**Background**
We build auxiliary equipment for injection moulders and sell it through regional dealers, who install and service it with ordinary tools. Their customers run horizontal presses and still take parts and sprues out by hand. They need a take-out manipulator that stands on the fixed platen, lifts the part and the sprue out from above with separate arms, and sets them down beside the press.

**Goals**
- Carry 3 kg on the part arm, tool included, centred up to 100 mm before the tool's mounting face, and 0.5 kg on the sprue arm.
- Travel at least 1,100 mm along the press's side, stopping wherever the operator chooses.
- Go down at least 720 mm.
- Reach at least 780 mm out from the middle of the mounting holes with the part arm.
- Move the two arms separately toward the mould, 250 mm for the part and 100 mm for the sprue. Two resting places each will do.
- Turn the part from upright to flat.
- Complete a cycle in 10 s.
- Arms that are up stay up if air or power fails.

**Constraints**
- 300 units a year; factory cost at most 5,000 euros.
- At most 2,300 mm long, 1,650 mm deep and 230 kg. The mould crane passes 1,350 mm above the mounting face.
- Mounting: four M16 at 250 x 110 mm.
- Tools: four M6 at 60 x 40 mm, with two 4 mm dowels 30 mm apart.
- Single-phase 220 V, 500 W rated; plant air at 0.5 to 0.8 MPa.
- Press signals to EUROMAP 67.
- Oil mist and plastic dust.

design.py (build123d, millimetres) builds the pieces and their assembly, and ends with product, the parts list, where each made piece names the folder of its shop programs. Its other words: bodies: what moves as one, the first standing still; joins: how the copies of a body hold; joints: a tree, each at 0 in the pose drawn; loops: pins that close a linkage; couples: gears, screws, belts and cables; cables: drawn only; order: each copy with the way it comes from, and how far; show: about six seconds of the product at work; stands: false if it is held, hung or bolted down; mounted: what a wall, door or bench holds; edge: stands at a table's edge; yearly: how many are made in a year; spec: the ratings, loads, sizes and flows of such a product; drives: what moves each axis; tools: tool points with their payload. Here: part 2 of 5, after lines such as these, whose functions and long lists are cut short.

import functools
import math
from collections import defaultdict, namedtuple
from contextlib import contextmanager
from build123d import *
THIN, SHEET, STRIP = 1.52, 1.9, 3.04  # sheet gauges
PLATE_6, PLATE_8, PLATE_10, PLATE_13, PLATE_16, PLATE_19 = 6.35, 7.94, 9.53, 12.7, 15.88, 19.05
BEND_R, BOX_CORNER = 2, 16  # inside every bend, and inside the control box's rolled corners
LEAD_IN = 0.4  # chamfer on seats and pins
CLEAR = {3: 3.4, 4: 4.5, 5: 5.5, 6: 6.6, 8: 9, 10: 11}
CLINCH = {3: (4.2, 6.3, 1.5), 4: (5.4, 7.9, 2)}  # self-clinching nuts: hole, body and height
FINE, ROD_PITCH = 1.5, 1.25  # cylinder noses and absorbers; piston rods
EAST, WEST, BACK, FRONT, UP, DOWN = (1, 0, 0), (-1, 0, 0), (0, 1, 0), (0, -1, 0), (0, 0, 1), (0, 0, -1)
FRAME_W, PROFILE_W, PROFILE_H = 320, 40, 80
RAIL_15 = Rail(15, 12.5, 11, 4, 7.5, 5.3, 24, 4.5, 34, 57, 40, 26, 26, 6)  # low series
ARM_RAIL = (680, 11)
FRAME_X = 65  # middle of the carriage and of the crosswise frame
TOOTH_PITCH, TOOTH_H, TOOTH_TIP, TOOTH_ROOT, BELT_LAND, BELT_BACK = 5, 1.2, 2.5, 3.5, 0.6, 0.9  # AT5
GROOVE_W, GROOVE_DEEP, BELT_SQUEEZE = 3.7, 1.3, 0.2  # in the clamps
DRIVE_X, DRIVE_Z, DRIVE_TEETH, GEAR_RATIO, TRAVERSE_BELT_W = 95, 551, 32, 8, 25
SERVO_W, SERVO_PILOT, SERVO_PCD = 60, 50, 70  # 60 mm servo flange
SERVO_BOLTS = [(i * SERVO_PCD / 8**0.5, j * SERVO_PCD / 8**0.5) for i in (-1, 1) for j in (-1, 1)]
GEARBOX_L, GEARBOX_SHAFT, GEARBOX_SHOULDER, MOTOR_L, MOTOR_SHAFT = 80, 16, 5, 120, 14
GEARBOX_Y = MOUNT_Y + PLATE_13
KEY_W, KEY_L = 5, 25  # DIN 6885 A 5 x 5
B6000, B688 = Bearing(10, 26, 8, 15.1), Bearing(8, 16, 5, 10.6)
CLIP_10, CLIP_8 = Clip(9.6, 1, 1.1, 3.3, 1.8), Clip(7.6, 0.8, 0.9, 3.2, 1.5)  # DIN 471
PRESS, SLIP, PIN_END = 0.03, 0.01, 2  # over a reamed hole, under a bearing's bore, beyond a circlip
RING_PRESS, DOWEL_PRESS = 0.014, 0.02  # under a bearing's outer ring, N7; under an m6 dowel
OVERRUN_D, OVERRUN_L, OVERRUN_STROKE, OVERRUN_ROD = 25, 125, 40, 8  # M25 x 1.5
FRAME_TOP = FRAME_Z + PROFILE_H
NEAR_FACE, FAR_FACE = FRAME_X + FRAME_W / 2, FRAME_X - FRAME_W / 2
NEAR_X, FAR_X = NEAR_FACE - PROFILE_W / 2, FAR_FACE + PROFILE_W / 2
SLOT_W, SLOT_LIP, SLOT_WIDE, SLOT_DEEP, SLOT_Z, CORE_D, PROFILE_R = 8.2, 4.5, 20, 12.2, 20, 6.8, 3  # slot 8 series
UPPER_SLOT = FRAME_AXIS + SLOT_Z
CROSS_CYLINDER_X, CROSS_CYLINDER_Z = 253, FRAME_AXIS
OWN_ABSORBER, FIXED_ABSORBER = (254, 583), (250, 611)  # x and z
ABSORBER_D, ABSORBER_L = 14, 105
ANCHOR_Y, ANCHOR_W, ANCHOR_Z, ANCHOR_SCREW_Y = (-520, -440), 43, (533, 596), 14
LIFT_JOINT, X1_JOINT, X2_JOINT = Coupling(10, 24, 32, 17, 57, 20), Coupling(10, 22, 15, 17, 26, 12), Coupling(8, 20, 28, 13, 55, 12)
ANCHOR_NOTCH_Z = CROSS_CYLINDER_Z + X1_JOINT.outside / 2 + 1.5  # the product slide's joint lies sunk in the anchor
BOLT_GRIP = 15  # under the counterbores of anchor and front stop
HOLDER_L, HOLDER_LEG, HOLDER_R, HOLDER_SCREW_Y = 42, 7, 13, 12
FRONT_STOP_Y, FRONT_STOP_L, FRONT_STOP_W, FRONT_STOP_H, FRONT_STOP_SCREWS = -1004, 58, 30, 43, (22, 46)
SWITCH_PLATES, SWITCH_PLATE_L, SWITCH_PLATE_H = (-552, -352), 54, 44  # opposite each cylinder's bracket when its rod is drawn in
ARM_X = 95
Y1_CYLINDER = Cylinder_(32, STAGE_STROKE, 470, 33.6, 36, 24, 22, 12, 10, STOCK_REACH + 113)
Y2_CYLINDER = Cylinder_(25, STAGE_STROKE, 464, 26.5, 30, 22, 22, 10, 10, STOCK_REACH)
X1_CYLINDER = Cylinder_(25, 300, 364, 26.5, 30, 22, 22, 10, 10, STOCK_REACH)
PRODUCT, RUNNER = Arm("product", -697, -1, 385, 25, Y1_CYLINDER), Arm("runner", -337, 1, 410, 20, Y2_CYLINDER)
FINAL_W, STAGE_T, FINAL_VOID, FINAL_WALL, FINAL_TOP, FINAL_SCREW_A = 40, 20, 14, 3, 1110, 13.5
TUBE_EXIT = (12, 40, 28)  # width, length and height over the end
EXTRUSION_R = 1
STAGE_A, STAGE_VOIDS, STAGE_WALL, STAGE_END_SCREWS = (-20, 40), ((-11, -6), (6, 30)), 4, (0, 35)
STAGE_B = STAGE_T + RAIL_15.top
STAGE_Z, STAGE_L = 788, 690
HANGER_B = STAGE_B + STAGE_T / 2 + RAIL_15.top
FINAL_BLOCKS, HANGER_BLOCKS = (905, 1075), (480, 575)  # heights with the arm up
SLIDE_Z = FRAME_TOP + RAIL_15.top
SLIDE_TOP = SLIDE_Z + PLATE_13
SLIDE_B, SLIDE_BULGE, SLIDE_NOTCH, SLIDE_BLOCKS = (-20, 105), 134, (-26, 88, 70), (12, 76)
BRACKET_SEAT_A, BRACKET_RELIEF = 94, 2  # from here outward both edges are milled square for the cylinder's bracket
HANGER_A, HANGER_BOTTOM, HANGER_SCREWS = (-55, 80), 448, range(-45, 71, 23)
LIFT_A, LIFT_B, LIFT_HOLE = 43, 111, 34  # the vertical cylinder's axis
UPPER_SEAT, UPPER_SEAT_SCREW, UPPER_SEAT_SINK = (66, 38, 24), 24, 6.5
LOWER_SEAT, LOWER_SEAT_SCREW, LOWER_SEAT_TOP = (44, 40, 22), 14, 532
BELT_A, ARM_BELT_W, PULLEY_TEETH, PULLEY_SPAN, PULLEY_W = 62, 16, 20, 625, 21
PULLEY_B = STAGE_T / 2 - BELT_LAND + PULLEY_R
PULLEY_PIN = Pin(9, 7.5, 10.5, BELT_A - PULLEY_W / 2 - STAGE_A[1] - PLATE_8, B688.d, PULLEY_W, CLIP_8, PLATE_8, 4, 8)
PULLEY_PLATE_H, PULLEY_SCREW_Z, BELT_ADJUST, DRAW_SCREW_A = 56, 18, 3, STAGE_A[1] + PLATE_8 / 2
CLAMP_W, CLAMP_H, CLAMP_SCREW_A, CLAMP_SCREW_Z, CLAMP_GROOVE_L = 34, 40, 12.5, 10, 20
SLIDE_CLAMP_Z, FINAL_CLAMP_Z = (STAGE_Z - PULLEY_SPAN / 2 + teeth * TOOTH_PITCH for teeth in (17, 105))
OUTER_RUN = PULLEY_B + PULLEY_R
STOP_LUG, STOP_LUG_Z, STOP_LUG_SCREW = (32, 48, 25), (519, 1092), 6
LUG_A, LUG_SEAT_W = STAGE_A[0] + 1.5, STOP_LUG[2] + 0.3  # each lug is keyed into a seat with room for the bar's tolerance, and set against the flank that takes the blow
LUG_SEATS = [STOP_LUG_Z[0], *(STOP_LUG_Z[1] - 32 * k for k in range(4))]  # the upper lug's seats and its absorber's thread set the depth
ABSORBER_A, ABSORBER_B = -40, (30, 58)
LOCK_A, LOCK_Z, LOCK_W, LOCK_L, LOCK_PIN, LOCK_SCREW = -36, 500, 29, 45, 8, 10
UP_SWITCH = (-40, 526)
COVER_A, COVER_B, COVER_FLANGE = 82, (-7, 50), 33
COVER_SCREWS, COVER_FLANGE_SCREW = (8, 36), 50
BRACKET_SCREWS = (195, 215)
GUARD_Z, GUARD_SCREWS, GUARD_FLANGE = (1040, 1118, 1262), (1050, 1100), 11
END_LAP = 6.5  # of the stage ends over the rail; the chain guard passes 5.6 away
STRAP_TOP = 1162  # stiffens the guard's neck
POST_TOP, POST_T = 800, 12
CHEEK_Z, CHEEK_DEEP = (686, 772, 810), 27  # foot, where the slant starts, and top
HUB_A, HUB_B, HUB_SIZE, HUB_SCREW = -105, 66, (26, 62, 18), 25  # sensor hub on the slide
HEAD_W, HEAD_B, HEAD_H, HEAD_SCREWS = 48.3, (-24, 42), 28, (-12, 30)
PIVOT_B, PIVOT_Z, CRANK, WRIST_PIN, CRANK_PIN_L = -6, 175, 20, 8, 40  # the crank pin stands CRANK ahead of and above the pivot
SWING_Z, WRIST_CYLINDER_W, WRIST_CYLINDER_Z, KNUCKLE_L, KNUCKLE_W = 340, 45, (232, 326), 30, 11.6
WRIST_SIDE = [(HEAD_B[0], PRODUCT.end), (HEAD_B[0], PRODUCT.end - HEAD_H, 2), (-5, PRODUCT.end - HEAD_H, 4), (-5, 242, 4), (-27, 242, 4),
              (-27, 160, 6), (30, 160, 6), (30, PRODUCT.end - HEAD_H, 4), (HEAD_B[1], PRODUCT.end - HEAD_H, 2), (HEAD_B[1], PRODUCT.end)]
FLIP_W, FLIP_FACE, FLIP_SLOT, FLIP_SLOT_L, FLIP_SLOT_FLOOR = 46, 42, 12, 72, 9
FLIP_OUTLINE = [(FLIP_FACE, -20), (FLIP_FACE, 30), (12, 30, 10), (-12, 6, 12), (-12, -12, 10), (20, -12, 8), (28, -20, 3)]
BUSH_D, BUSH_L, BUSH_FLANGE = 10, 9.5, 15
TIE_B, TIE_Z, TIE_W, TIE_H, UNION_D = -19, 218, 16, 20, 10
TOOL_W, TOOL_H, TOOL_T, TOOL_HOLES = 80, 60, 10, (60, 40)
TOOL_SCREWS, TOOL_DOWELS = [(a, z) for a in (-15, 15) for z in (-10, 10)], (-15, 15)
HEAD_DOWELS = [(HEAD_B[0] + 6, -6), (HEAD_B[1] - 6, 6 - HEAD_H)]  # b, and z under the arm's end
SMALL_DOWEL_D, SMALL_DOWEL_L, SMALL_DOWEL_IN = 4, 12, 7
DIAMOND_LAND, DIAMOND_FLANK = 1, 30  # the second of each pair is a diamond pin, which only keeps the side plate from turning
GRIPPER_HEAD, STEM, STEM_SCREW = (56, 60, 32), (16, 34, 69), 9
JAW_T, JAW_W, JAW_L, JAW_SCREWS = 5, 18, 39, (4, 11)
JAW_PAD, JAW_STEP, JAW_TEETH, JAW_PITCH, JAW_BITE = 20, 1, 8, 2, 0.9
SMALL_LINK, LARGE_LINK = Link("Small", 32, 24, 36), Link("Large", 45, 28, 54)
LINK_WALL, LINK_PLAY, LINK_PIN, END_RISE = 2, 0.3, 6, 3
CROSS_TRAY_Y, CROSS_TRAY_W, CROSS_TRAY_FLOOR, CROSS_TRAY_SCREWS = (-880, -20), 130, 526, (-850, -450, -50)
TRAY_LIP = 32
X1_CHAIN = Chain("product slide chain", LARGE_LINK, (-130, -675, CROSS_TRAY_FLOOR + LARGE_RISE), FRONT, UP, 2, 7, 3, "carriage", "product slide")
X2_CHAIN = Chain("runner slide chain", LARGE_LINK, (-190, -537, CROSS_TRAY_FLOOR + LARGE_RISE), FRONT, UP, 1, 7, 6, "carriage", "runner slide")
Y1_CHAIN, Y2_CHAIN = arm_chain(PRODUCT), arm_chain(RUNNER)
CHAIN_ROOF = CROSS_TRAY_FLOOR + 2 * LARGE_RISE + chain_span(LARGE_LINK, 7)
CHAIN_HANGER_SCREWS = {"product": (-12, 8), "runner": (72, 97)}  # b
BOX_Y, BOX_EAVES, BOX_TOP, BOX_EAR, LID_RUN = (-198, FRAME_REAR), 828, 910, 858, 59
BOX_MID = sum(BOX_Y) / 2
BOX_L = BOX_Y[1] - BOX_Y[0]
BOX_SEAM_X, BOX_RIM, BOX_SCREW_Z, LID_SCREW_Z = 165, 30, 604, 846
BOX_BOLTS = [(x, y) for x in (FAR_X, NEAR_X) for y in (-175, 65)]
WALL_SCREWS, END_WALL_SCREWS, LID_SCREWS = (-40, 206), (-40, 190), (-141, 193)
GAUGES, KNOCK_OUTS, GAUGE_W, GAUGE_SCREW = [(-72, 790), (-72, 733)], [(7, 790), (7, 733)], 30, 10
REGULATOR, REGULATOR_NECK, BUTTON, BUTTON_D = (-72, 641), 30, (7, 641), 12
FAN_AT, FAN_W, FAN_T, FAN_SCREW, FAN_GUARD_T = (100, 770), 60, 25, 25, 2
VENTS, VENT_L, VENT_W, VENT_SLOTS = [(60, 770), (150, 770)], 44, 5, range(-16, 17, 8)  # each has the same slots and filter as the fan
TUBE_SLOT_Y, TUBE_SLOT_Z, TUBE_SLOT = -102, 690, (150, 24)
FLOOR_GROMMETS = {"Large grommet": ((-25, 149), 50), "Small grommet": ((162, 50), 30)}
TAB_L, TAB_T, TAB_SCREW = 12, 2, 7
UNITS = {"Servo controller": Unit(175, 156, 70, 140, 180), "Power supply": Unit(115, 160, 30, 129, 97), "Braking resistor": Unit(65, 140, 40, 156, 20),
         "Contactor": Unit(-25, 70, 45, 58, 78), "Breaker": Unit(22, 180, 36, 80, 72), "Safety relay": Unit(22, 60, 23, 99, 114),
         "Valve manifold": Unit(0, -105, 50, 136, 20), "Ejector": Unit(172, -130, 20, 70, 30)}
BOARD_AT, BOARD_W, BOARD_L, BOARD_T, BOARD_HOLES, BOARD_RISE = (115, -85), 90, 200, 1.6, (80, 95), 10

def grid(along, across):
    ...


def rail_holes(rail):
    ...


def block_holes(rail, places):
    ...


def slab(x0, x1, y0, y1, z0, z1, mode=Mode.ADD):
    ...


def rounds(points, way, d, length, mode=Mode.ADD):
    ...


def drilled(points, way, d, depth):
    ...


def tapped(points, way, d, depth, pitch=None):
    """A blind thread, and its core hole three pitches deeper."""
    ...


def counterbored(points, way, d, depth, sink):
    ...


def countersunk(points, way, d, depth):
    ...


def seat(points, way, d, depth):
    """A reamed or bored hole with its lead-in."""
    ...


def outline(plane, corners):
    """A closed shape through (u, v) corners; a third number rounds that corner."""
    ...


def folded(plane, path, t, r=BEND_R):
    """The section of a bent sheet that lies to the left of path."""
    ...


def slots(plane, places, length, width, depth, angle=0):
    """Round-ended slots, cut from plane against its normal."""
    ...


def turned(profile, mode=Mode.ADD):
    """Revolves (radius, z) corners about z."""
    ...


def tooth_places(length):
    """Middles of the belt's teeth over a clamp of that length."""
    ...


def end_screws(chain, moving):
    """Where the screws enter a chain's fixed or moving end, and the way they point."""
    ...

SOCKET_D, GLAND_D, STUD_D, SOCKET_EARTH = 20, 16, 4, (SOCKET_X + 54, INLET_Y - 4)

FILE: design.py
def make_frame_end():
    with BuildPart() as plate:
        with BuildSketch(Plane.XZ):
            RectangleRounded(FRAME_W - 1, PROFILE_H - 1, PROFILE_R + 2)
        extrude(amount=PLATE_10, dir=BACK)
        countersunk([(x, PLATE_10, z) for x, z in grid(FRAME_W - PROFILE_W, 2 * SLOT_Z)], FRONT, 8, PLATE_10)
    return plate.part


def make_anchor():
    """Takes the floating joints of both crosswise piston rods and stops both absorbers; from the near profile's upper slot."""
    half, rod = (ANCHOR_Y[1] - ANCHOR_Y[0]) / 2, (CROSS_CYLINDER_X - NEAR_FACE, CROSS_CYLINDER_Z - UPPER_SLOT)
    with BuildPart() as anchor:
        slab(0, ANCHOR_W, -half, half, ANCHOR_Z[0] - UPPER_SLOT, ANCHOR_Z[1] - UPPER_SLOT)
        fillet(anchor.edges().filter_by(Axis.X), 3)
        counterbored([(ANCHOR_W, s * ANCHOR_SCREW_Y, 0) for s in (-1, 1)], WEST, 6, ANCHOR_W, ANCHOR_W - BOLT_GRIP)
        slab(0, ANCHOR_W, -half, X1_JOINT.length - half, ANCHOR_Z[0] - UPPER_SLOT, ANCHOR_NOTCH_Z - UPPER_SLOT, Mode.SUBTRACT)
        tapped([(rod[0], X1_JOINT.length - half, rod[1])], BACK, X1_JOINT.d, X1_JOINT.stud + 2, ROD_PITCH)
        tapped([(rod[0], half, rod[1])], FRONT, X2_JOINT.d, X2_JOINT.stud + 2)
    return anchor.part


def make_absorber_holder():
    x, z, r = FIXED_ABSORBER[0] - NEAR_FACE, FIXED_ABSORBER[1] - UPPER_SLOT, HOLDER_R
    shape = [(0, -12), (HOLDER_LEG, -12), (HOLDER_LEG, z - r, 5), (x + r, z - r, r - 1), (x + r, z + r, r - 1), (3, z + r, 8), (3, z - r - 5), (0, z - r - 12)]
    with BuildPart() as holder:
        extrude(outline(Plane.XZ, shape), amount=HOLDER_L / 2, both=True)
        drilled([(x, -HOLDER_L / 2, z)], BACK, ABSORBER_D, HOLDER_L)
        drilled([(0, s * HOLDER_SCREW_Y, 0) for s in (-1, 1)], EAST, CLEAR[5], HOLDER_LEG)
    return holder.part


FRONT_BUFFER_Z = SLIDE_Z + PLATE_13 / 2 - FRAME_TOP


def make_front_stop():
    """On the far profile; its buffer, toward +y, ends the product slide's overrun."""
    with BuildPart() as stop:
        extrude(outline(Plane.YZ, [(0, 0), (0, FRONT_STOP_H, 2), (-FRONT_STOP_L, FRONT_STOP_H, 20), (-FRONT_STOP_L, 0)]), amount=FRONT_STOP_W / 2, both=True)
        counterbored([(0, -y, FRONT_STOP_H) for y in FRONT_STOP_SCREWS], DOWN, 6, FRONT_STOP_H, FRONT_STOP_H - BOLT_GRIP)
        tapped([(0, 0, FRONT_BUFFER_Z)], FRONT, 6, 12)
    return stop.part


FLAT_SWITCH_SCREW, SWITCH_PLATE_SCREW = 8, 20


def make_switch_plate():
    with BuildPart() as plate:
        slab(0, STRIP, -SWITCH_PLATE_L / 2, SWITCH_PLATE_L / 2, 12 - SWITCH_PLATE_H, 12)
        fillet(plate.edges().filter_by(Axis.X), 4)
        drilled([(0, s * SWITCH_PLATE_SCREW, 0) for s in (-1, 1)], EAST, CLEAR[5], STRIP)
        drilled([(0, s * FLAT_SWITCH_SCREW, 0) for s in (-1, 1)], EAST, 3, STRIP)
    return plate.part


def make_cross_tray():
    """From the far profile's outer face, on the level of its own floor."""
    rise = UPPER_SLOT - CROSS_TRAY_FLOOR
    path = [(-CROSS_TRAY_W, TRAY_LIP), (-CROSS_TRAY_W, -SHEET), (0, -SHEET), (0, rise + 12)]
    with BuildPart() as tray:
        extrude(folded(Plane.XZ.offset(-CROSS_TRAY_Y[0]), path, SHEET), amount=CROSS_TRAY_Y[1] - CROSS_TRAY_Y[0], dir=BACK)
        drilled([(0, y, rise) for y in CROSS_TRAY_SCREWS], WEST, CLEAR[5], SHEET)
        drilled([(p.X - FAR_FACE, p.Y, 0) for chain in (X1_CHAIN, X2_CHAIN) for p in end_screws(chain, False)[0]], DOWN, CLEAR[4], SHEET)
    return tray.part


# ================================================================ slides and arms; most pieces serve both arms, turned over or shifted
SLIDE_BLOCK_PLACES = [(x - ARM_X, b) for x in (FAR_X, NEAR_X) for b in SLIDE_BLOCKS]
POST_A = Y1_CHAIN.start[0] - ARM_X - SMALL_LINK.h / 2 - END_RISE
POST_SCREWS = [(POST_A - POST_T / 2, b) for b in (-9, 9)]
HUB_SCREWS = [(HUB_A, HUB_B + s * HUB_SCREW) for s in (-1, 1)]


def make_slide_plate():
    (b0, b1), (a0, a1, deep), half = SLIDE_B, SLIDE_NOTCH, PLATE_13 / 2
    far, near = FAR_FACE - ARM_X, NEAR_FACE - ARM_X
    shape = [(far, b0), (a0, b0, 3), (a0, deep, 7), (a1, deep, 7), (a1, b0, 3), (near, b0), (near, b1), (BRACKET_SEAT_A, b1), (BRACKET_SEAT_A - BRACKET_RELIEF, b1 - BRACKET_RELIEF),
             (a1 - 2, b1 - BRACKET_RELIEF, 3), (a1 - 8, SLIDE_BULGE, 5), (0, SLIDE_BULGE, 5), (b1 - SLIDE_BULGE, b1, 10), (far, b1)]
    through = lambda places, d: drilled([(a, b, half) for a, b in places], DOWN, d, PLATE_13)
    with BuildPart() as plate:
        extrude(outline(Plane.XY, shape), amount=half, both=True)
        through(block_holes(RAIL_15, SLIDE_BLOCK_PLACES), CLEAR[4])
        through([(a, HANGER_B + PLATE_13 / 2) for a in HANGER_SCREWS], CLEAR[6])
        through([(LIFT_A, LIFT_B)], LIFT_HOLE)
        through([(LIFT_A + s * UPPER_SEAT_SCREW, LIFT_B) for s in (-1, 1)], 6)
        through([(ABSORBER_A, b) for b in ABSORBER_B], ABSORBER_D)
        through(POST_SCREWS, CLEAR[5])
        through(HUB_SCREWS, 4)
        for b, way in ((b0, BACK), (b1, FRONT)):
            tapped([(x - ARM_X, b, 0) for x in BRACKET_SCREWS], way, 5, 11)
        tapped([(far, b, 0) for bs in CHAIN_HANGER_SCREWS.values() for b in bs], EAST, 4, 8.5)
    return plate.part


def make_hanger():
    """Hangs under the slide plate, and carries the middle stage's blocks, belt clamp and lock."""
    through = lambda places, d: drilled([(a, -PLATE_13 / 2, z - SLIDE_Z) for a, z in places], BACK, d, PLATE_13)
    with BuildPart() as hanger:
        slab(*HANGER_A, -PLATE_13 / 2, PLATE_13 / 2, HANGER_BOTTOM - SLIDE_Z, 0)
        fillet(hanger.edges().filter_by(Axis.Y).group_by(Axis.Z)[0], 8)
        through(block_holes(RAIL_15, [(0, z) for z in HANGER_BLOCKS]), CLEAR[4])
        through([(BELT_A + a, SLIDE_CLAMP_Z + z) for a, z in CLAMP_SCREWS + CLAMP_BLOCK_SCREWS], CLEAR[4])
        through([(LIFT_A + s * LOWER_SEAT_SCREW, LOWER_SEAT_TOP - LOWER_SEAT[2] / 2) for s in (-1, 1)], CLEAR[6])
        through([(LOCK_A, LOCK_Z)], LOCK_PIN + 0.2)
        through([(LOCK_A + s * LOCK_SCREW, LOCK_Z + s * LOCK_SCREW) for s in (-1, 1)], 4)
        through([UP_SWITCH], 8)
        tapped([(a, 0, 0) for a in HANGER_SCREWS], DOWN, 6, 14)
    return hanger.part


def make_cylinder_bracket():
    """From the near profile's top outer edge; it reaches round that edge to the crosswise cylinder."""
    at = lambda x, z: (x - NEAR_FACE, z - FRAME_TOP)
    left, right = CROSS_CYLINDER_X - 17, CROSS_CYLINDER_X + 18
    low, top, bottom = SLIDE_Z - 3, SLIDE_TOP + 3, CROSS_CYLINDER_Z - 18
    shape = [(*at(BRACKET_SCREWS[0] - 8, low), 3), (*at(left, low), 8), (*at(left, bottom), 10), (*at(right, bottom), 10), (*at(right, top), 20), (*at(BRACKET_SCREWS[0] - 8, top), 3)]
    through = lambda x, z, d: drilled([(at(x, z)[0], -PLATE_10 / 2, at(x, z)[1])], BACK, d, PLATE_10)
    with BuildPart() as bracket:
        extrude(outline(Plane.XZ, shape), amount=PLATE_10 / 2, both=True)
        through(CROSS_CYLINDER_X, CROSS_CYLINDER_Z, X1_CYLINDER.nose + 0.5)
        through(*OWN_ABSORBER, ABSORBER_D)
        for x in BRACKET_SCREWS:
            through(x, SLIDE_Z + PLATE_13 / 2, CLEAR[5])
    return bracket.part


def make_upper_seat():
    with BuildPart() as block:
        Box(*UPPER_SEAT, align=(Align.CENTER, Align.CENTER, Align.MIN))
        drilled([(0, 0, 0)], UP, Y1_CYLINDER.nose, UPPER_SEAT[2])
        counterbored([(s * UPPER_SEAT_SCREW, 0, UPPER_SEAT[2]) for s in (-1, 1)], DOWN, 6, UPPER_SEAT[2], UPPER_SEAT_SINK)
    return block.part


def make_lower_seat():
    face = HANGER_B + PLATE_13 - LIFT_B
    with BuildPart() as block:
        slab(-LOWER_SEAT[0] / 2, LOWER_SEAT[0] / 2, face, face + LOWER_SEAT[1], -LOWER_SEAT[2], 0)
        drilled([(0, 0, 0)], DOWN, Y2_CYLINDER.nose, LOWER_SEAT[2])
        tapped([(s * LOWER_SEAT_SCREW, face, -LOWER_SEAT[2] / 2) for s in (-1, 1)], BACK, 6, 9)
    return block.part


def make_middle_stage():
    half = STAGE_T / 2
    with BuildPart() as stage:
        with BuildSketch():
            with Locations((sum(STAGE_A) / 2, 0)):
                RectangleRounded(STAGE_A[1] - STAGE_A[0], STAGE_T, EXTRUSION_R)
            for a0, a1 in STAGE_VOIDS:
                with Locations(((a0 + a1) / 2, 0)):
                    RectangleRounded(a1 - a0, STAGE_T - 2 * STAGE_WALL, EXTRUSION_R, mode=Mode.SUBTRACT)
        extrude(amount=STAGE_L / 2, both=True)
        drilled([(0, -half, z) for z in rail_holes(ARM_RAIL)], BACK, RAIL_15.screw, STAGE_T)
        for end in (-1, 1):
            tapped([(a, 0, end * STAGE_L / 2) for a in STAGE_END_SCREWS], (0, 0, -end), 5, 8.5)
        drilled([(STAGE_A[1], 0, end * PULLEY_SPAN / 2 + s * PULLEY_SCREW_Z) for end in (-1, 1) for s in (-1, 1)], WEST, 4, STAGE_A[1] - STAGE_VOIDS[1][1])
        with Locations(*((LUG_A, 0, z - STAGE_Z) for z in LUG_SEATS)):
            Box(STAGE_T, STAGE_T, LUG_SEAT_W, align=(Align.MAX, Align.CENTER, Align.CENTER), mode=Mode.SUBTRACT)
        drilled([(LUG_A, 0, z - STAGE_Z + s * STOP_LUG_SCREW) for z in LUG_SEATS for s in (-1, 1)], EAST, 5, STAGE_VOIDS[0][0] - LUG_A)
    return stage.part


def make_final_stage(arm):
    """From the middle of its lower end; the tubes run down its void and leave by the slot."""
    length, half, axis = FINAL_TOP - arm.end, arm.t / 2, arm.side * (arm.t - STAGE_T) / 2
    holes = block_holes(RAIL_15, [(0, z) for z in FINAL_BLOCKS]) + [(a, FINAL_CLAMP_Z + z) for a, z in FINAL_CLAMP_SCREWS]
    with BuildPart() as stage:
        with BuildSketch():
            RectangleRounded(FINAL_W, arm.t, EXTRUSION_R)
            RectangleRounded(FINAL_VOID, arm.t - 2 * FINAL_WALL, EXTRUSION_R, mode=Mode.SUBTRACT)
        extrude(amount=length)
        drilled([(a, -half, z - arm.end) for a, z in holes], BACK, CLEAR[4], arm.t)
        tapped([(s * FINAL_SCREW_A, axis, 0) for s in (-1, 1)], UP, 5, 14)
        tapped([(FINAL_W / 2, axis, z - arm.end) for z in GUARD_SCREWS], WEST, 4, 9)
        inner = Plane((0, -arm.side * half, TUBE_EXIT[2]), x_dir=UP, z_dir=(0, -arm.side, 0))
        slots(inner, [(0, 0)], TUBE_EXIT[1], TUBE_EXIT[0], half)
    return stage.part


def make_stage_end(lower):
    """Closes the middle stage and carries the cover; the lower one takes the piston rod."""
    b0, b1, front = STAGE_B - STAGE_T / 2 - END_LAP, STAGE_B + STAGE_T / 2 + 4, COVER_B[0] + THIN
    tongue = [(LIFT_A + 16, b1, 6), (LIFT_A + 16, LIFT_B + 15, 12), (LIFT_A - 16, LIFT_B + 15, 12), (LIFT_A - 16, b1, 6)] if lower else []
    shape = [(STAGE_A[0] - 5, b0, 3), (COVER_FLANGE, b0, 6), (COVER_FLANGE, front, 2), (COVER_A, front, 3), (COVER_A, b1, 3), *tongue, (STAGE_A[0] - 5, b1, 3)]
    with BuildPart() as plate:
        extrude(outline(Plane.XY, shape), amount=PLATE_13 / 2, both=True)
        drilled([(a, STAGE_B, PLATE_13 / 2) for a in STAGE_END_SCREWS], DOWN, CLEAR[5], PLATE_13)
        drilled([(DRAW_SCREW_A, STAGE_B, PLATE_13 / 2)], DOWN, CLEAR[4], PLATE_13)
        if lower:
            drilled([(LIFT_A, LIFT_B, PLATE_13 / 2)], DOWN, CLEAR[10], PLATE_13)
        tapped([(COVER_A, b, 0) for b in COVER_SCREWS], WEST, 4, 8)
        tapped([(COVER_FLANGE_SCREW, front, 0)], BACK, 4, 8)
    return plate.part


def make_arm_cover():
    half, z = STAGE_L / 2 + PLATE_13, STAGE_L / 2 + PLATE_13 / 2
    with BuildPart() as cover:
        extrude(folded(Plane.XY, [(COVER_FLANGE, COVER_B[0]), (COVER_A + THIN, COVER_B[0]), (COVER_A + THIN, COVER_B[1])], THIN), amount=half, both=True)
        drilled([(COVER_A, b, s * z) for b in COVER_SCREWS for s in (-1, 1)], EAST, CLEAR[4], THIN)
        drilled([(COVER_FLANGE_SCREW, COVER_B[0], s * z) for s in (-1, 1)], BACK, CLEAR[4], THIN)
    return cover.part


def make_pulley_plate():
    """About the pulley's axis; a screw from the stage's end draws it along its slots, and holds the belt's pull."""
    b, half = STAGE_B - PULLEY_B, PULLEY_PLATE_H / 2
    with BuildPart() as plate:
        extrude(outline(Plane.YZ, [(-10, -10, 8), (b - 8, -half, 3), (b + 8, -half, 3), (b + 8, half, 3), (b - 8, half, 3), (-10, 10, 8)]), amount=PLATE_8, dir=EAST)
        slots(Plane.YZ.offset(PLATE_8), [(b, s * PULLEY_SCREW_Z) for s in (-1, 1)], CLEAR[4] + BELT_ADJUST, CLEAR[4], PLATE_8, 90)
        seat([(PLATE_8, 0, 0)], WEST, PULLEY_PIN.foot_d, PLATE_8)
        for s in (-1, 1):
            drilled([(PLATE_8 / 2, b, s * half)], (0, 0, -s), 4, half - PULLEY_SCREW_Z)
    return plate.part


CLAMP_SCREWS = grid(2 * CLAMP_SCREW_A, 2 * CLAMP_SCREW_Z)
CLAMP_BLOCK_SCREWS = [(0, s * CLAMP_SCREW_Z) for s in (-1, 1)]
FINAL_CLAMP_SCREWS = grid(RAIL_15.across, 2 * CLAMP_SCREW_Z)
CLAMP_BLOCK_L = HANGER_B - OUTER_RUN - BELT_BACK


def clamp_teeth():
    """Grooves for the belt in the face y = 0 of a plate that lies toward +y, and its four threads."""
    slots(Plane.XZ, [(0, z) for z in tooth_places(CLAMP_H)], CLAMP_GROOVE_L, GROOVE_W, GROOVE_DEEP)
    drilled([(a, 0, z) for a, z in CLAMP_SCREWS], BACK, 4, PLATE_8)


def make_final_clamp():
    """Reaches from the final stage to the belt's inner run."""
    with BuildPart() as clamp:
        slab(-FINAL_W / 2 - BELT_A, CLAMP_W / 2, 0, PLATE_8, -CLAMP_H / 2, CLAMP_H / 2)
        clamp_teeth()
        drilled([(a - BELT_A, 0, z) for a, z in FINAL_CLAMP_SCREWS], BACK, 4, PLATE_8)
    return clamp.part


def make_toothed_plate():
    with BuildPart() as clamp:
        slab(-CLAMP_W / 2, CLAMP_W / 2, 0, PLATE_8, -CLAMP_H / 2, CLAMP_H / 2)
        clamp_teeth()
    return clamp.part


def make_back_plate():
    with BuildPart() as plate:
        Box(CLAMP_W, STRIP, CLAMP_H)
        fillet(plate.edges().filter_by(Axis.Y), 2)
        drilled([(a, -STRIP / 2, z) for a, z in CLAMP_SCREWS], BACK, CLEAR[4], STRIP)
    return plate.part


def make_clamp_block():
    """Reaches from the hanger, at y = 0, to the back of the belt's outer run."""
    with BuildPart() as block:
        slab(-CLAMP_W / 2, CLAMP_W / 2, -CLAMP_BLOCK_L, 0, -CLAMP_H / 2, CLAMP_H / 2)
        drilled([(a, 0, z) for a, z in CLAMP_SCREWS], FRONT, CLEAR[4], CLAMP_BLOCK_L)
        tapped([(a, 0, z) for a, z in CLAMP_BLOCK_SCREWS], FRONT, 4, 9)
    return block.part


def make_stop_lug():
    with BuildPart() as lug:
        Box(*STOP_LUG, align=(Align.MAX, Align.CENTER, Align.CENTER))
        drilled([(0, 0, s * STOP_LUG_SCREW) for s in (-1, 1)], WEST, CLEAR[5], STOP_LUG[0])
    return lug.part


def make_chain_post():
    """Holds the fixed end of an arm's chain; from its foot, on the face toward the chain."""
    with BuildPart() as post:
        Box(POST_T, SMALL_LINK.w, POST_TOP - SLIDE_TOP, align=(Align.MAX, Align.CENTER, Align.MIN))
        tapped([(a - POST_A, b, 0) for a, b in POST_SCREWS], UP, 5, 11)
        drilled([(0, 0, p.Z - SLIDE_TOP) for p in end_screws(Y1_CHAIN, False)[0]], WEST, CLEAR[4], POST_T)
    return post.part


def make_chain_cheeks():
    """Lies round the post from behind, and guides the chain's lowest links; from the post's back."""
    half, (z0, z1, z2) = SMALL_LINK.w / 2 + BEND_R + THIN, (z - SLIDE_TOP for z in CHEEK_Z)
    with BuildPart() as cheeks:
        extrude(folded(Plane.XY.offset(z0), [(CHEEK_DEEP, half), (-THIN, half), (-THIN, -half), (CHEEK_DEEP, -half)], THIN), amount=z2 - z0, dir=UP)
        extrude(outline(Plane.XZ, [(CHEEK_DEEP, z1), (CHEEK_DEEP, z2), (POST_T, z2)]), amount=half, both=True, mode=Mode.SUBTRACT)
        drilled([(0, 0, p.Z - SLIDE_TOP) for p in end_screws(Y1_CHAIN, False)[0]], WEST, CLEAR[4], THIN)
    return cheeks.part


GUARD_HOLES = [(0, 0, z - FINAL_TOP) for z in (*GUARD_SCREWS, *(p.Z for p in end_screws(Y1_CHAIN, True)[0]))]


def make_chain_guard():
    """Stands on the final stage and holds the chain's moving end; from the stage's top."""
    half, (z0, z1, z2) = SMALL_LINK.w / 2 + BEND_R + SHEET, (z - FINAL_TOP for z in GUARD_Z)
    path = [(-GUARD_FLANGE, -half), (SHEET, -half), (SHEET, half), (-GUARD_FLANGE, half)]
    with BuildPart() as guard:
        extrude(folded(Plane.XY.offset(z1), path, SHEET), amount=z2 - z1, dir=UP)
        slab(0, SHEET, -STAGE_T / 2, STAGE_T / 2, z0, z1)
        drilled(GUARD_HOLES, EAST, CLEAR[4], SHEET)
    return guard.part


def make_guard_strap():
    with BuildPart() as strap:
        slab(0, PLATE_6, -STAGE_T / 2, STAGE_T / 2, GUARD_Z[0] - FINAL_TOP, STRAP_TOP - FINAL_TOP)
        fillet(strap.edges().filter_by(Axis.X), 3)
        drilled(GUARD_HOLES, EAST, CLEAR[4], PLATE_6)
    return strap.part

def make_chain_hanger(arm, chain, roof):
    """Rises from the slide's far end and roofs the moving end of its chain; roof is its front edge."""
    holes = end_screws(chain, True)[0]
    web = [arm.y + arm.side * b for b in CHAIN_HANGER_SCREWS[arm.name]]
    y0, y1, rear = min(web) - 8, max(web) + 8, max(max(p.Y for p in holes), max(web)) + 8
    reach, top = chain.start[0] - FAR_FACE - LARGE_LINK.w / 2, CHAIN_ROOF - SLIDE_Z
    side = [(y0, 0), (y1, 0), (y1, top - 45), (rear + 4, top - 30), (rear + 4, top + 5), (roof, top + 5), (roof, top - 30), (y0, top - 45)]
    with BuildPart() as hanger:
        extrude(folded(Plane.XZ.offset(arm.y - roof), [(0, 0), (0, top + STRIP), (reach, top + STRIP)], STRIP), amount=rear + 4 - roof, dir=BACK)
        extrude(outline(Plane.YZ, [(y - arm.y, z) for y, z in side]), amount=-reach, both=True, mode=Mode.INTERSECT)
        drilled([(0, y - arm.y, PLATE_13 / 2) for y in web], WEST, CLEAR[4], STRIP)
        drilled([(p.X - FAR_FACE, p.Y - arm.y, top) for p in holes], UP, CLEAR[4], STRIP)
    return hanger.part


def make_product_hanger():
    return make_chain_hanger(PRODUCT, X1_CHAIN, -737)


def make_runner_hanger():
    return make_chain_hanger(RUNNER, X2_CHAIN, -300)


# ================================================================ wrist and gripper
def make_wrist_head():
    with BuildPart() as head:
        slab(-HEAD_W / 2, HEAD_W / 2, *HEAD_B, -HEAD_H, 0)
        counterbored([(s * FINAL_SCREW_A, 0, -HEAD_H) for s in (-1, 1)], UP, 5, HEAD_H, 10)
        for s in (-1, 1):
            tapped([(s * HEAD_W / 2, b, -HEAD_H / 2) for b in HEAD_SCREWS], (-s, 0, 0), 5, 11)
            seat([(s * HEAD_W / 2, b, z) for b, z in HEAD_DOWELS], (-s, 0, 0), SMALL_DOWEL_D - DOWEL_PRESS, SMALL_DOWEL_IN)
    return head.part


def make_wrist_side():
    """About the flip pivot."""
    through = lambda places, d, hole=drilled: hole([(-PLATE_6 / 2, b - PIVOT_B, z - PIVOT_Z) for b, z in places], EAST, d, PLATE_6)
    with BuildPart() as side:
        extrude(outline(Plane.YZ, [(c[0] - PIVOT_B, c[1] - PIVOT_Z, *c[2:]) for c in WRIST_SIDE]), amount=PLATE_6 / 2, both=True)
        through([(PIVOT_B, PIVOT_Z), (PIVOT_B + CRANK, SWING_Z)], WRIST_PIN, seat)
        through([(b, PRODUCT.end + z) for b, z in HEAD_DOWELS], SMALL_DOWEL_D + PRESS)
        through([(b, PRODUCT.end - HEAD_H / 2) for b in HEAD_SCREWS] + [(TIE_B, TIE_Z)], CLEAR[5])
    return side.part


def make_wrist_tie():
    """Spaces the side plates, and holds the vacuum union for the tool's hose."""
    with BuildPart() as tie:
        Box(HEAD_W, TIE_W, TIE_H)
        drilled([(0, 0, TIE_H / 2)], DOWN, UNION_D, TIE_H)
        for s in (-1, 1):
            tapped([(s * HEAD_W / 2, 0, 0)], (-s, 0, 0), 5, 11)
    return tie.part


WRIST_GROOVE = HEAD_W / 2 + PLATE_6 + 0.25  # outlasts the plates' scatter
PIN_PLAY = 0.03


def make_wrist_pin():
    """Its end toward +z is pressed into the side plate, so that it cannot turn there."""
    r, tight, end = (WRIST_PIN - PIN_PLAY) / 2, (WRIST_PIN + DOWEL_PRESS) / 2, WRIST_GROOVE + CLIP_8.slot + PIN_END
    tip = lambda x: [(x, WRIST_GROOVE), (CLIP_8.groove / 2, WRIST_GROOVE), (CLIP_8.groove / 2, WRIST_GROOVE + CLIP_8.slot), (x, WRIST_GROOVE + CLIP_8.slot), (x, end - LEAD_IN), (r - LEAD_IN, end), (0, end)]
    with BuildPart() as pin:
        turned([(r, HEAD_W / 2), (tight, HEAD_W / 2)] + tip(tight) + [(x, -z) for x, z in tip(r)[::-1]])
    return pin.part


def make_flip_block():
    with BuildPart() as block:
        extrude(outline(Plane.YZ, FLIP_OUTLINE), amount=FLIP_W / 2, both=True)
        slots(Plane.XY.offset(40), [(0, 0)], FLIP_SLOT_L, FLIP_SLOT, 40 - FLIP_SLOT_FLOOR, 90)
        for s in (-1, 1):
            seat([(s * FLIP_W / 2, 0, 0)], (-s, 0, 0), BUSH_D, FLIP_W)
        seat([(FLIP_W / 2, CRANK, CRANK)], WEST, WRIST_PIN - DOWEL_PRESS, FLIP_W)
        tapped([(a, FLIP_FACE, z) for a, z in TOOL_SCREWS], FRONT, 5, 9)
        seat([(a, FLIP_FACE, 0) for a in TOOL_DOWELS], FRONT, SMALL_DOWEL_D - DOWEL_PRESS, SMALL_DOWEL_IN)
    return block.part


def make_tool_plate():
    with BuildPart() as plate:
        with BuildSketch(Plane.XZ):
            RectangleRounded(TOOL_W, TOOL_H, 3)
        extrude(amount=TOOL_T, dir=BACK)
        counterbored([(a, TOOL_T, z) for a, z in TOOL_SCREWS], FRONT, 5, TOOL_T, 5.5)
        drilled([(a, 0, z) for a, z in grid(*TOOL_HOLES)], BACK, 6, TOOL_T)
        seat([(a, TOOL_T, 0) for a in TOOL_DOWELS], FRONT, SMALL_DOWEL_D + PRESS, TOOL_T)  # the flip block's dowels fill one half, the suction frame's the other
    return plate.part


def make_gripper_head():
    h = GRIPPER_HEAD[2]
    with BuildPart() as head:
        Box(*GRIPPER_HEAD, align=(Align.CENTER, Align.CENTER, Align.MAX))
        counterbored([(s * FINAL_SCREW_A, 0, -h) for s in (-1, 1)], UP, 5, h, 14)
        counterbored([(0, s * STEM_SCREW, 0) for s in (-1, 1)], DOWN, 5, h, 14)
    return head.part


def make_gripper_stem():
    with BuildPart() as stem:
        Box(*STEM, align=(Align.CENTER, Align.CENTER, Align.MIN))
        tapped([(0, s * STEM_SCREW, STEM[2]) for s in (-1, 1)], DOWN, 5, 14)
        tapped([(0, 0, 0)], UP, 8, 14)
    return stem.part


JAW_GROOVES = [(k - (JAW_TEETH - 1) / 2) * JAW_PITCH for k in range(JAW_TEETH)]


def make_jaw():
    """Lies against the inside of its finger at x = 0; its pad's teeth stand upright, across the sprue that it pulls along y."""
    with BuildPart() as jaw:
        slab(-JAW_T, 0, -JAW_W / 2, JAW_W / 2, -JAW_L, 0)
        slab(-JAW_T, JAW_STEP - JAW_T, -JAW_W / 2, JAW_W / 2, JAW_PAD - JAW_L, 0, Mode.SUBTRACT)
        for y in JAW_GROOVES:
            extrude(outline(Plane.XY, [(-JAW_T, y - JAW_BITE), (JAW_BITE - JAW_T, y), (-JAW_T, y + JAW_BITE)]), amount=JAW_L, dir=DOWN, mode=Mode.SUBTRACT)
        drilled([(0, 0, -z) for z in JAW_SCREWS], WEST, 3, JAW_T)
    return jaw.part


# ================================================================ control box; from the middle of its underside
def box_xy(places, z):
    return [(x - FRAME_X, y - BOX_MID, z) for x, y in places]


def on_wall(side, places):
    return [(side * FRAME_W / 2, y - BOX_MID, z - FRAME_TOP) for y, z in places]


def unit_screws(unit):
    return [(unit.x, unit.y + s * (unit.l / 2 + TAB_SCREW)) for s in (-1, 1)]


BOARD_SCREWS = [(i * BOARD_HOLES[0] / 2, j * BOARD_HOLES[1]) for i in (-1, 1) for j in (-1, 0, 1)]
BOARD_POSTS = [(BOARD_AT[0] + x, BOARD_AT[1] + y) for x, y in BOARD_SCREWS]
EARTH_STUD = (-30, 220)
VENT_SCREWS = [(y + u, z + v) for y, z in VENTS for u, v in grid(2 * FAN_SCREW, 2 * FAN_SCREW)]
FLOOR_NUTS = [p for unit in UNITS.values() for p in unit_screws(unit)]


def make_box_floor():
    x, y, corner = FRAME_W / 2 - SHEET, BOX_L / 2 - SHEET, BEND_R + SHEET
    with BuildPart() as floor:
        extrude(folded(Plane.XZ, [(-x, BOX_RIM), (-x, 0), (x, 0), (x, BOX_RIM)], SHEET), amount=y - BOX_CORNER - 1, both=True)
        extrude(folded(Plane.YZ, [(-y, BOX_RIM), (-y, 0), (y, 0), (y, BOX_RIM)], SHEET), amount=x - BOX_CORNER - 1, both=True)
        with BuildSketch():
            RectangleRounded(2 * (x - corner), 2 * (y - corner), BOX_CORNER - corner)
        extrude(amount=SHEET)
        drilled(box_xy([EARTH_STUD], 0), UP, STUD_D, SHEET)
        drilled(box_xy(BOX_BOLTS, 0), UP, CLEAR[5], SHEET)
        drilled(box_xy(FLOOR_NUTS, 0), UP, CLINCH[4][0], SHEET)
        drilled(box_xy(BOARD_POSTS, 0), UP, CLINCH[3][0], SHEET)
        for place, d in FLOOR_GROMMETS.values():
            drilled(box_xy([place], 0), UP, d, SHEET)
        for s in (-1, 1):
            drilled(on_wall(s, [(u, BOX_SCREW_Z) for u in WALL_SCREWS]), (-s, 0, 0), CLINCH[4][0], 2 * SHEET)
            drilled([(u - FRAME_X, s * BOX_L / 2, BOX_SCREW_Z - FRAME_TOP) for u in END_WALL_SCREWS], (0, -s, 0), CLINCH[4][0], 2 * SHEET)
    return floor.part


def box_shell(side):
    """One side wall with its ear for the lid, and its share of the front and rear walls."""
    x, y, seam = side * FRAME_W / 2, BOX_L / 2, BOX_SEAM_X - FRAME_X + side * 0.2
    eaves, ear = BOX_EAVES - FRAME_TOP, BOX_EAR - FRAME_TOP
    extrude(folded(Plane.XY.offset(1), [(seam, -side * y), (x, -side * y), (x, side * y), (seam, side * y)], SHEET, BOX_CORNER), amount=eaves - 1, dir=UP)
    extrude(outline(Plane.YZ.offset(x), [(20 - y, eaves), (y - 20, eaves), (y - 40, ear, 3), (40 - y, ear, 3)]), amount=SHEET, dir=(-side, 0, 0))
    drilled(on_wall(side, [(u, BOX_SCREW_Z) for u in WALL_SCREWS]), (-side, 0, 0), CLEAR[4], SHEET)
    drilled(on_wall(side, [(u, LID_SCREW_Z) for u in LID_SCREWS]), (-side, 0, 0), CLINCH[4][0], SHEET)
    for s in (-1, 1):
        drilled([(END_WALL_SCREWS[side > 0] - FRAME_X, s * y, BOX_SCREW_Z - FRAME_TOP)], (0, -s, 0), CLEAR[4], SHEET)


def make_box_panel():
    """The wall toward the beam's far end, with the gauges."""
    with BuildPart() as panel:
        box_shell(1)
        drilled(on_wall(1, GAUGES), WEST, 14, SHEET)
        drilled(on_wall(1, [(y + s * GAUGE_SCREW, z + s * GAUGE_SCREW) for y, z in GAUGES for s in (-1, 1)]), WEST, CLEAR[3], SHEET)
        drilled(on_wall(1, [REGULATOR]), WEST, REGULATOR_NECK + 0.5, SHEET)
        drilled(on_wall(1, [BUTTON]), WEST, BUTTON_D + 0.3, SHEET)
        with BuildSketch(Plane.YZ.offset(FRAME_W / 2)):  # knock-outs for two more gauges, each on two bridges
            with Locations(*(p[1:] for p in on_wall(1, KNOCK_OUTS))):
                Rectangle(GAUGE_W + 2, GAUGE_W + 2)
                Rectangle(GAUGE_W - 2, GAUGE_W - 2, mode=Mode.SUBTRACT)
                Rectangle(2 * GAUGE_W, 3, mode=Mode.SUBTRACT)
        extrude(amount=-SHEET, mode=Mode.SUBTRACT)
    return panel.part


def make_box_shell():
    wall = Plane((-FRAME_W / 2, -BOX_MID, -FRAME_TOP), x_dir=BACK, z_dir=EAST).offset(SHEET)
    fan = (FAN_AT[0] - FRAME_X, FAN_AT[1] - FRAME_TOP)
    with BuildPart() as shell:
        box_shell(-1)
        slots(wall, [(y, z + k) for y, z in VENTS for k in VENT_SLOTS], VENT_L, VENT_W, SHEET)
        drilled(on_wall(-1, VENT_SCREWS), EAST, CLINCH[4][0], SHEET)
        slots(wall, [(TUBE_SLOT_Y, TUBE_SLOT_Z)], *TUBE_SLOT, SHEET)
        rear = Plane.XZ.offset(SHEET - BOX_L / 2)
        slots(rear, [(fan[0], fan[1] + k) for k in VENT_SLOTS], VENT_L, VENT_W, SHEET)
        drilled([(fan[0] + x, BOX_L / 2, fan[1] + z) for x, z in grid(2 * FAN_SCREW, 2 * FAN_SCREW)], FRONT, CLEAR[4], SHEET)
    return shell.part


def make_box_lid():
    """From the middle of its top."""
    x, y, drop, corner = FRAME_W / 2 + THIN, BOX_L / 2 + THIN, BOX_TOP - BOX_EAVES, BEND_R + THIN
    ridge = y - LID_RUN
    gable = [(ridge - 4, 1), (ridge - 4, -corner - 1), (ridge + 3, -corner - 1), (y, -drop), (y, -drop - 2)]
    with BuildPart() as lid:
        extrude(folded(Plane.XZ, [(x, -drop - 2), (x, 0), (-x, 0), (-x, -drop - 2)], THIN), amount=y, both=True)
        extrude(outline(Plane.YZ, gable + [(-u, v) for u, v in gable[::-1]]), amount=x, both=True, mode=Mode.INTERSECT)
        extrude(folded(Plane.YZ, [(y, 1.5 - drop), (ridge, 0), (-ridge, 0), (-y, 1.5 - drop)], THIN), amount=x - corner - 0.5, both=True)
        for s in (-1, 1):
            drilled([(s * x, u - BOX_MID, LID_SCREW_Z - BOX_TOP) for u in LID_SCREWS], (-s, 0, 0), CLEAR[4], THIN)
    return lid.part


def make_io_board():
    with BuildPart() as board:
        with BuildSketch():
            Rectangle(BOARD_W, BOARD_L)
            with Locations(*BOARD_SCREWS):
                Circle(1.6, mode=Mode.SUBTRACT)
        extrude(amount=BOARD_T)
    return board.part


# ================================================================ bought: fasteners and bearings
# Screws and rod threads go in with medium thread locker, but for those on serrated washers or lock nuts, and the earth studs.
HEADS = {"Cap": {3: 5.5, 4: 7, 5: 8.5, 6: 10, 8: 13, 10: 16}, "Button": {3: 5.7, 4: 7.6, 5: 9.5}, "Cover": {4: 7.6}, "Countersunk": {d: 2.24 * d for d in (4, 6, 8)}}
KEYS = {3: 2.5, 4: 3, 5: 4, 6: 5, 8: 6, 10: 8}  # hexagon keys of cap screws
SCREW_STANDARDS = {"Cap": "ISO4762", "Button": "ISO7380", "Cover": "ISO7380", "Countersunk": "ISO10642"}
Nut = namedtuple("Nut", "d pitch flats h")
NUTS = {"Nut M4": Nut(4, 0.7, 7, 3.2), "Lock nut M4": Nut(4, 0.7, 7, 5), "Thin nut M6": Nut(6, 1, 10, 3.2), "Thin nut M8": Nut(8, 1.25, 13, 4), "Rod nut": Nut(10, ROD_PITCH, 16, 5), "Absorber nut": Nut(14, FINE, 21, 7),
        "Nose nut": Nut(22, FINE, 27, 7), "Large nose nut": Nut(24, FINE, 30, 7), "Overrun nut": Nut(OVERRUN_D, FINE, 32, 6), "Gland nut": Nut(GLAND_D, FINE, 22, 5),
        "Switch nut": Nut(8, 1, 13, 4), "Button nut": Nut(12, 1, 14, 2), "Socket nut": Nut(20, 1, 24, 3), "Regulator nut": Nut(30, FINE, 35, 6)}
WASHERS = {"Washer M8": (8.4, 16, 1.6), "Pulley washer": (5.3, 20, 1.2), "Large washer M4": (4.3, 12, 1.6), "Large washer M5": (5.3, 15, 2),
           "Serrated washer": (4.3, 8, 0.5), "Serrated washer M5": (5.3, 10, 0.6)}
STUD_L = 15
SLOT_NUT_L, SLOT_NUT_W, SLOT_NUT_T, SLOT_NUT_RIB, SLOT_NUT_END = 22, 13.5, 6.4, 1.2, 8


def hexagon(flats, z0, z1, mode=Mode.ADD):
    with BuildSketch(Plane.XY.offset(z0)) as shape:
        RegularPolygon(flats / 2, 6, major_radius=False)
    extrude(shape.sketch, amount=z1 - z0, mode=mode)


def shank(d, z0, z1, mode=Mode.ADD):
    rounds([(0, 0, min(z0, z1))], UP, d, abs(z1 - z0), mode)


def make_screw(kind, d, length):
    r, head, tip = d / 2, HEADS[kind][d] / 2, 0.12 * d
    body = [(0, -length), (r - tip, -length), (r, tip - length)]
    top = {"Cap": d, "Button": 0.55 * d, "Cover": 0.55 * d, "Countersunk": 0}[kind]
    with BuildPart() as screw:
        if kind in ("Button", "Cover"):
            with BuildSketch(Plane.XZ):
                with BuildLine():
                    Polyline((0.38 * d, top), (0, top), *body, (r, 0), (head, 0), (head, 0.15 * top))
                    RadiusArc((head, 0.15 * top), (0.38 * d, top), -1.1 * d)
                make_face()
            revolve(axis=Axis.Z)
        elif kind == "Cap":
            turned(body + [(r, 0), (head, 0), (head, 0.9 * d), (head - 0.1 * d, top), (0, top)])
        else:
            turned(body + [(r, r - head), (head, 0), (0, 0)])
        hexagon(KEYS[d] if kind == "Cap" else 0.62 * d, top - (0.55 if kind == "Cap" else 0.33) * d, top, Mode.SUBTRACT)
    return screw.part


def make_nut(nut):
    corner, bevel = nut.flats / 3**0.5, nut.flats * 0.045
    with BuildPart() as part:
        turned([(nut.d / 2, 0), (nut.flats / 2 - 0.05, 0), (corner + 0.1, bevel), (corner + 0.1, nut.h - bevel), (nut.flats / 2 - 0.05, nut.h), (nut.d / 2, nut.h)])
        hexagon(nut.flats, 0, nut.h, Mode.INTERSECT)
    return part.part


def make_clinch_nut(d):
    hole, body, height = CLINCH[d]
    with BuildPart() as nut:
        turned([(d / 2, -0.9), (hole / 2, -0.9), (hole / 2, 0), (body / 2, 0), (body / 2, height), (d / 2, height)])
    return nut.part


def make_earth_stud():
    """From the sheet's far face, in which its head lies flush."""
    with BuildPart() as stud:
        shank(STUD_D, 0, STUD_L)
        chamfer(stud.faces().sort_by(Axis.Z)[-1].edges(), LEAD_IN)
    return stud.part


def make_ring(bore, outside, width):
    with BuildPart() as ring:
        shank(outside, 0, width)
        shank(bore, 0, width, Mode.SUBTRACT)
    return ring.part


def make_inner_ring(bearing):
    return make_ring(bearing.d, bearing.inner, bearing.w)


def make_outer_ring(bearing):
    """With its balls and seals."""
    return make_ring(bearing.inner + 0.1, bearing.outside, bearing.w)


def make_dowel(d, length):
    with BuildPart() as dowel:
        shank(d, 0, length)
        chamfer(dowel.edges().filter_by(GeomType.CIRCLE), d / 10)
    return dowel.part


def make_diamond_pin():
    """Its head bears on two lands, toward +y and -y, and is free along x."""
    r, land = (SMALL_DOWEL_D - SLIP) / 2, DIAMOND_LAND / 2
    waist = land + r * math.tan(math.radians(DIAMOND_FLANK))
    with BuildPart() as pin:
        shank(SMALL_DOWEL_D, 0, SMALL_DOWEL_IN)
        with BuildSketch(Plane.XY.offset(SMALL_DOWEL_IN)):
            Circle(r)
            Polygon((waist, 0), (land, r), (-land, r), (-waist, 0), (-land, -r), (land, -r), align=None, mode=Mode.INTERSECT)
        extrude(amount=SMALL_DOWEL_L - SMALL_DOWEL_IN)
        turned([(0, 0), (r - LEAD_IN, 0), (r + LEAD_IN, 2 * LEAD_IN), (r + LEAD_IN, SMALL_DOWEL_L - 2 * LEAD_IN), (r - LEAD_IN, SMALL_DOWEL_L), (0, SMALL_DOWEL_L)], Mode.INTERSECT)
    return pin.part


def make_circlip(clip):
    inner = clip.groove / 2
    with BuildPart() as ring:
        with BuildSketch():
            with Locations((0, 0.2 * clip.back)):
                Circle(inner + 0.8 * clip.back)
            Rectangle(7, inner + clip.lug - 1, align=(Align.CENTER, Align.MAX))
            Circle(inner, mode=Mode.SUBTRACT)
            Rectangle(1.8, 3 * inner, align=(Align.CENTER, Align.MAX), mode=Mode.SUBTRACT)
            with Locations(*((s * 2.2, 2.1 - inner - clip.lug) for s in (-1, 1))):
                Circle(0.6, mode=Mode.SUBTRACT)
        extrude(amount=clip.t)
    return ring.part


def make_slot_nut(d):
    half = [(SLOT_W / 2 - 0.2, SLOT_NUT_RIB), (SLOT_W / 2 - 0.2, 0), (SLOT_NUT_W / 2, 0), (SLOT_NUT_W / 2, -4), (SLOT_NUT_W / 2 - 2.6, -SLOT_NUT_T)]
    with BuildPart() as nut:
        extrude(outline(Plane.YZ.offset(-SLOT_NUT_END), half + [(-u, v) for u, v in half[::-1]]), amount=SLOT_NUT_L, dir=EAST)
        shank(d, -SLOT_NUT_T, SLOT_NUT_RIB, Mode.SUBTRACT)
    return nut.part


def make_bush():
    r = WRIST_PIN / 2
    with BuildPart() as bush:
        turned([(r, 1), (BUSH_FLANGE / 2, 1), (BUSH_FLANGE / 2, 0), (BUSH_D / 2, 0), (BUSH_D / 2, 1.6 - BUSH_L), (BUSH_D / 2 - 0.2, 1 - BUSH_L), (r, 1 - BUSH_L)])
    return bush.part


def make_key():
    with BuildPart() as key:
        with BuildSketch():
            SlotOverall(KEY_L, KEY_W)
        extrude(amount=KEY_W)
    return key.part


def make_standoff(d, flats, height):
    with BuildPart() as standoff:
        hexagon(flats, 0, height)
        shank(d, -2 * d, 0)
        shank(d, height - 2 * d, height, Mode.SUBTRACT)
    return standoff.part


# ================================================================ bought: rails, drive and belts
def rail_section(rail, play=0):
    half = [(rail.w / 2, 0), (rail.w / 2, 0.27 * rail.h), (rail.waist / 2, 0.42 * rail.h), (rail.waist / 2, 0.6 * rail.h), (rail.w / 2, 0.75 * rail.h), (rail.w / 2, rail.h - 1.5), (rail.w / 2 - 1.5, rail.h)]
    half = [(u + play, v + (play if v == rail.h else 0)) for u, v in half]
    return outline(Plane.YZ, half + [(-u, v) for u, v in half[::-1]])


def make_rail(rail, size):
    with BuildPart() as part:
        extrude(rail_section(rail), amount=size[0] / 2, both=True)
        holes = [(x, 0, rail.h) for x in rail_holes(size)]
        drilled(holes, DOWN, CLEAR[rail.screw], rail.h)
        drilled(holes, DOWN, rail.head, rail.sink)
    return part.part


def make_block(rail):
    """From the rail's underside; the end caps carry the wipers."""
    w = rail.block_w / 2
    with BuildPart() as block:
        slab(-rail.steel_l / 2, rail.steel_l / 2, -w, w, rail.gap, rail.top)
        slab(-rail.block_l / 2, rail.block_l / 2, 0.5 - w, w - 0.5, rail.gap, rail.top - 1)
        extrude(rail_section(rail, 0.04), amount=rail.block_l, both=True, mode=Mode.SUBTRACT)
        drilled([(x, y, rail.top) for x, y in grid(rail.along, rail.across)], DOWN, rail.screw, rail.tap_deep + 1)
    return block.part


PILOT_H, FLANGE_T, MOTOR_SHAFT_L = 3, 8, 30
DRIVE_FACE, PULLEY_FLANGE = TRAVERSE_BELT_W + 2, 1.5
DRIVE_HUB = GEARBOX_Y - GEARBOX_SHOULDER - DRIVE_FACE / 2 - PULLEY_FLANGE
DRIVE_PULLEY_L = DRIVE_HUB + DRIVE_FACE + 2 * PULLEY_FLANGE
GEARBOX_SHAFT_END, KEY_AT, KEY_SEAT = GEARBOX_SHOULDER + DRIVE_PULLEY_L - 0.5, GEARBOX_SHOULDER + 16, GEARBOX_SHAFT / 2 - 3
PLANETS, SUN = 36, 36.2  # how far behind the gearbox's face its output ends and its input's shoulder begins
MOTOR_PLUGS = (35, 100)  # power and encoder, behind the flange


def servo_flange(z0, z1):
    with BuildSketch(Plane.XY.offset(z0)) as shape:
        RectangleRounded(SERVO_W, SERVO_W, 4)
    extrude(shape.sketch, amount=z1 - z0)


def make_gearbox_case():
    with BuildPart() as case:
        servo_flange(-18, 0)
        shank(SERVO_W - 1, -GEARBOX_L, 0)
        servo_flange(-GEARBOX_L, 28 - GEARBOX_L)
        shank(SERVO_PILOT - 0.02, 0, PILOT_H)
        shank(20.06, -GEARBOX_L, PILOT_H, Mode.SUBTRACT)
        shank(44.06, -PLANETS - 0.2, -20, Mode.SUBTRACT)
        shank(30.06, -GEARBOX_L, -SUN - 8, Mode.SUBTRACT)
        shank(SERVO_PILOT, -GEARBOX_L, PILOT_H + 1 - GEARBOX_L, Mode.SUBTRACT)
        drilled([(x, y, 0) for x, y in SERVO_BOLTS], DOWN, 5, 15)
        drilled([(x, y, -GEARBOX_L) for x, y in SERVO_BOLTS], UP, 5, 12)
    return case.part


def make_gearbox_output():
    """Planet carrier and keyed shaft."""
    with BuildPart() as shaft:
        shank(44, -PLANETS, -20.2)
        shank(20, -PLANETS, GEARBOX_SHOULDER)
        shank(12.1, -PLANETS, -22, Mode.SUBTRACT)
        shank(GEARBOX_SHAFT - SLIP, GEARBOX_SHOULDER, GEARBOX_SHAFT_END)
        chamfer(shaft.faces().sort_by(Axis.Z)[-1].edges(), LEAD_IN)
        slots(Plane.YZ.offset(GEARBOX_SHAFT / 2), [(0, KEY_AT)], KEY_L, KEY_W, GEARBOX_SHAFT / 2 - KEY_SEAT, 90)
        drilled([(0, 0, GEARBOX_SHAFT_END)], DOWN, 5, 12.5)
    return shaft.part


def make_gearbox_input():
    """Sun shaft with its clamp hub."""
    with BuildPart() as hub:
        shank(12, -SUN, -22.2)
        shank(20, -SUN - 9, -SUN)
        shank(30, PILOT_H + 3 - GEARBOX_L, -SUN - 8.2)
        shank(MOTOR_SHAFT, -GEARBOX_L, MOTOR_SHAFT_L + 1 - GEARBOX_L, Mode.SUBTRACT)
    return hub.part


def make_servo_motor():
    with BuildPart() as motor:
        servo_flange(-MOTOR_L, 0)
        for x, y in SERVO_BOLTS:
            slab(0.8 * x, 2 * x, 0.8 * y, 2 * y, -MOTOR_L, -FLANGE_T, Mode.SUBTRACT)
        shank(SERVO_PILOT - 0.02, 0, PILOT_H)
        shank(MOTOR_SHAFT + 0.06, -30, PILOT_H, Mode.SUBTRACT)
        shank(30.4, -85, -15, Mode.SUBTRACT)
        drilled([(x, y, 0) for x, y in SERVO_BOLTS], DOWN, CLEAR[5], FLANGE_T)
        for z in MOTOR_PLUGS:
            slab(SERVO_W / 2, SERVO_W / 2 + 14, -10, 10, -z - 12, -z + 12)
    return motor.part


def make_servo_rotor():
    with BuildPart() as rotor:
        shank(30, -84.8, -15.2)
        shank(MOTOR_SHAFT, -20, MOTOR_SHAFT_L)
    return rotor.part


def toothed_wheel(teeth, z0, z1, phase):
    """Teeth between z0 and z1, and a flange beyond each."""
    r = teeth * TOOTH_PITCH / (2 * math.pi) - BELT_LAND
    with BuildSketch(Plane.XY.offset(z0)) as wheel:
        Circle(r)
        with PolarLocations(r, teeth, start_angle=phase):
            Polygon((0.5, -2.1), (0.5, 2.1), (-GROOVE_DEEP, 1.3), (-GROOVE_DEEP, -1.3), align=None, mode=Mode.SUBTRACT)
    extrude(wheel.sketch, amount=z1 - z0)
    shank(2 * r + 5, z0 - PULLEY_FLANGE, z0)
    shank(2 * r + 5, z1, z1 + PULLEY_FLANGE)


def make_drive_pulley():
    with BuildPart() as pulley:
        toothed_wheel(DRIVE_TEETH, DRIVE_HUB + PULLEY_FLANGE, DRIVE_PULLEY_L - PULLEY_FLANGE, 0)
        shank(36, 0, DRIVE_HUB)
        shank(GEARBOX_SHAFT, 0, DRIVE_PULLEY_L, Mode.SUBTRACT)
        slab(0, KEY_SEAT + KEY_W + 0.3, -KEY_W / 2, KEY_W / 2, 0, DRIVE_PULLEY_L, Mode.SUBTRACT)
    return pulley.part


def make_arm_pulley():
    half = PULLEY_W / 2
    with BuildPart() as pulley:
        toothed_wheel(PULLEY_TEETH, PULLEY_FLANGE - half, half - PULLEY_FLANGE, 180 / PULLEY_TEETH)
        shank(B688.outside - 2, -half, half, Mode.SUBTRACT)
        for s in (-1, 1):
            seat([(0, 0, s * half)], (0, 0, -s), B688.outside - RING_PRESS, B688.w)
    return pulley.part


TOOTH = [(-TOOTH_ROOT / 2, -BELT_LAND), (-TOOTH_TIP / 2, -BELT_LAND - TOOTH_H), (TOOTH_TIP / 2, -BELT_LAND - TOOTH_H), (TOOTH_ROOT / 2, -BELT_LAND)]
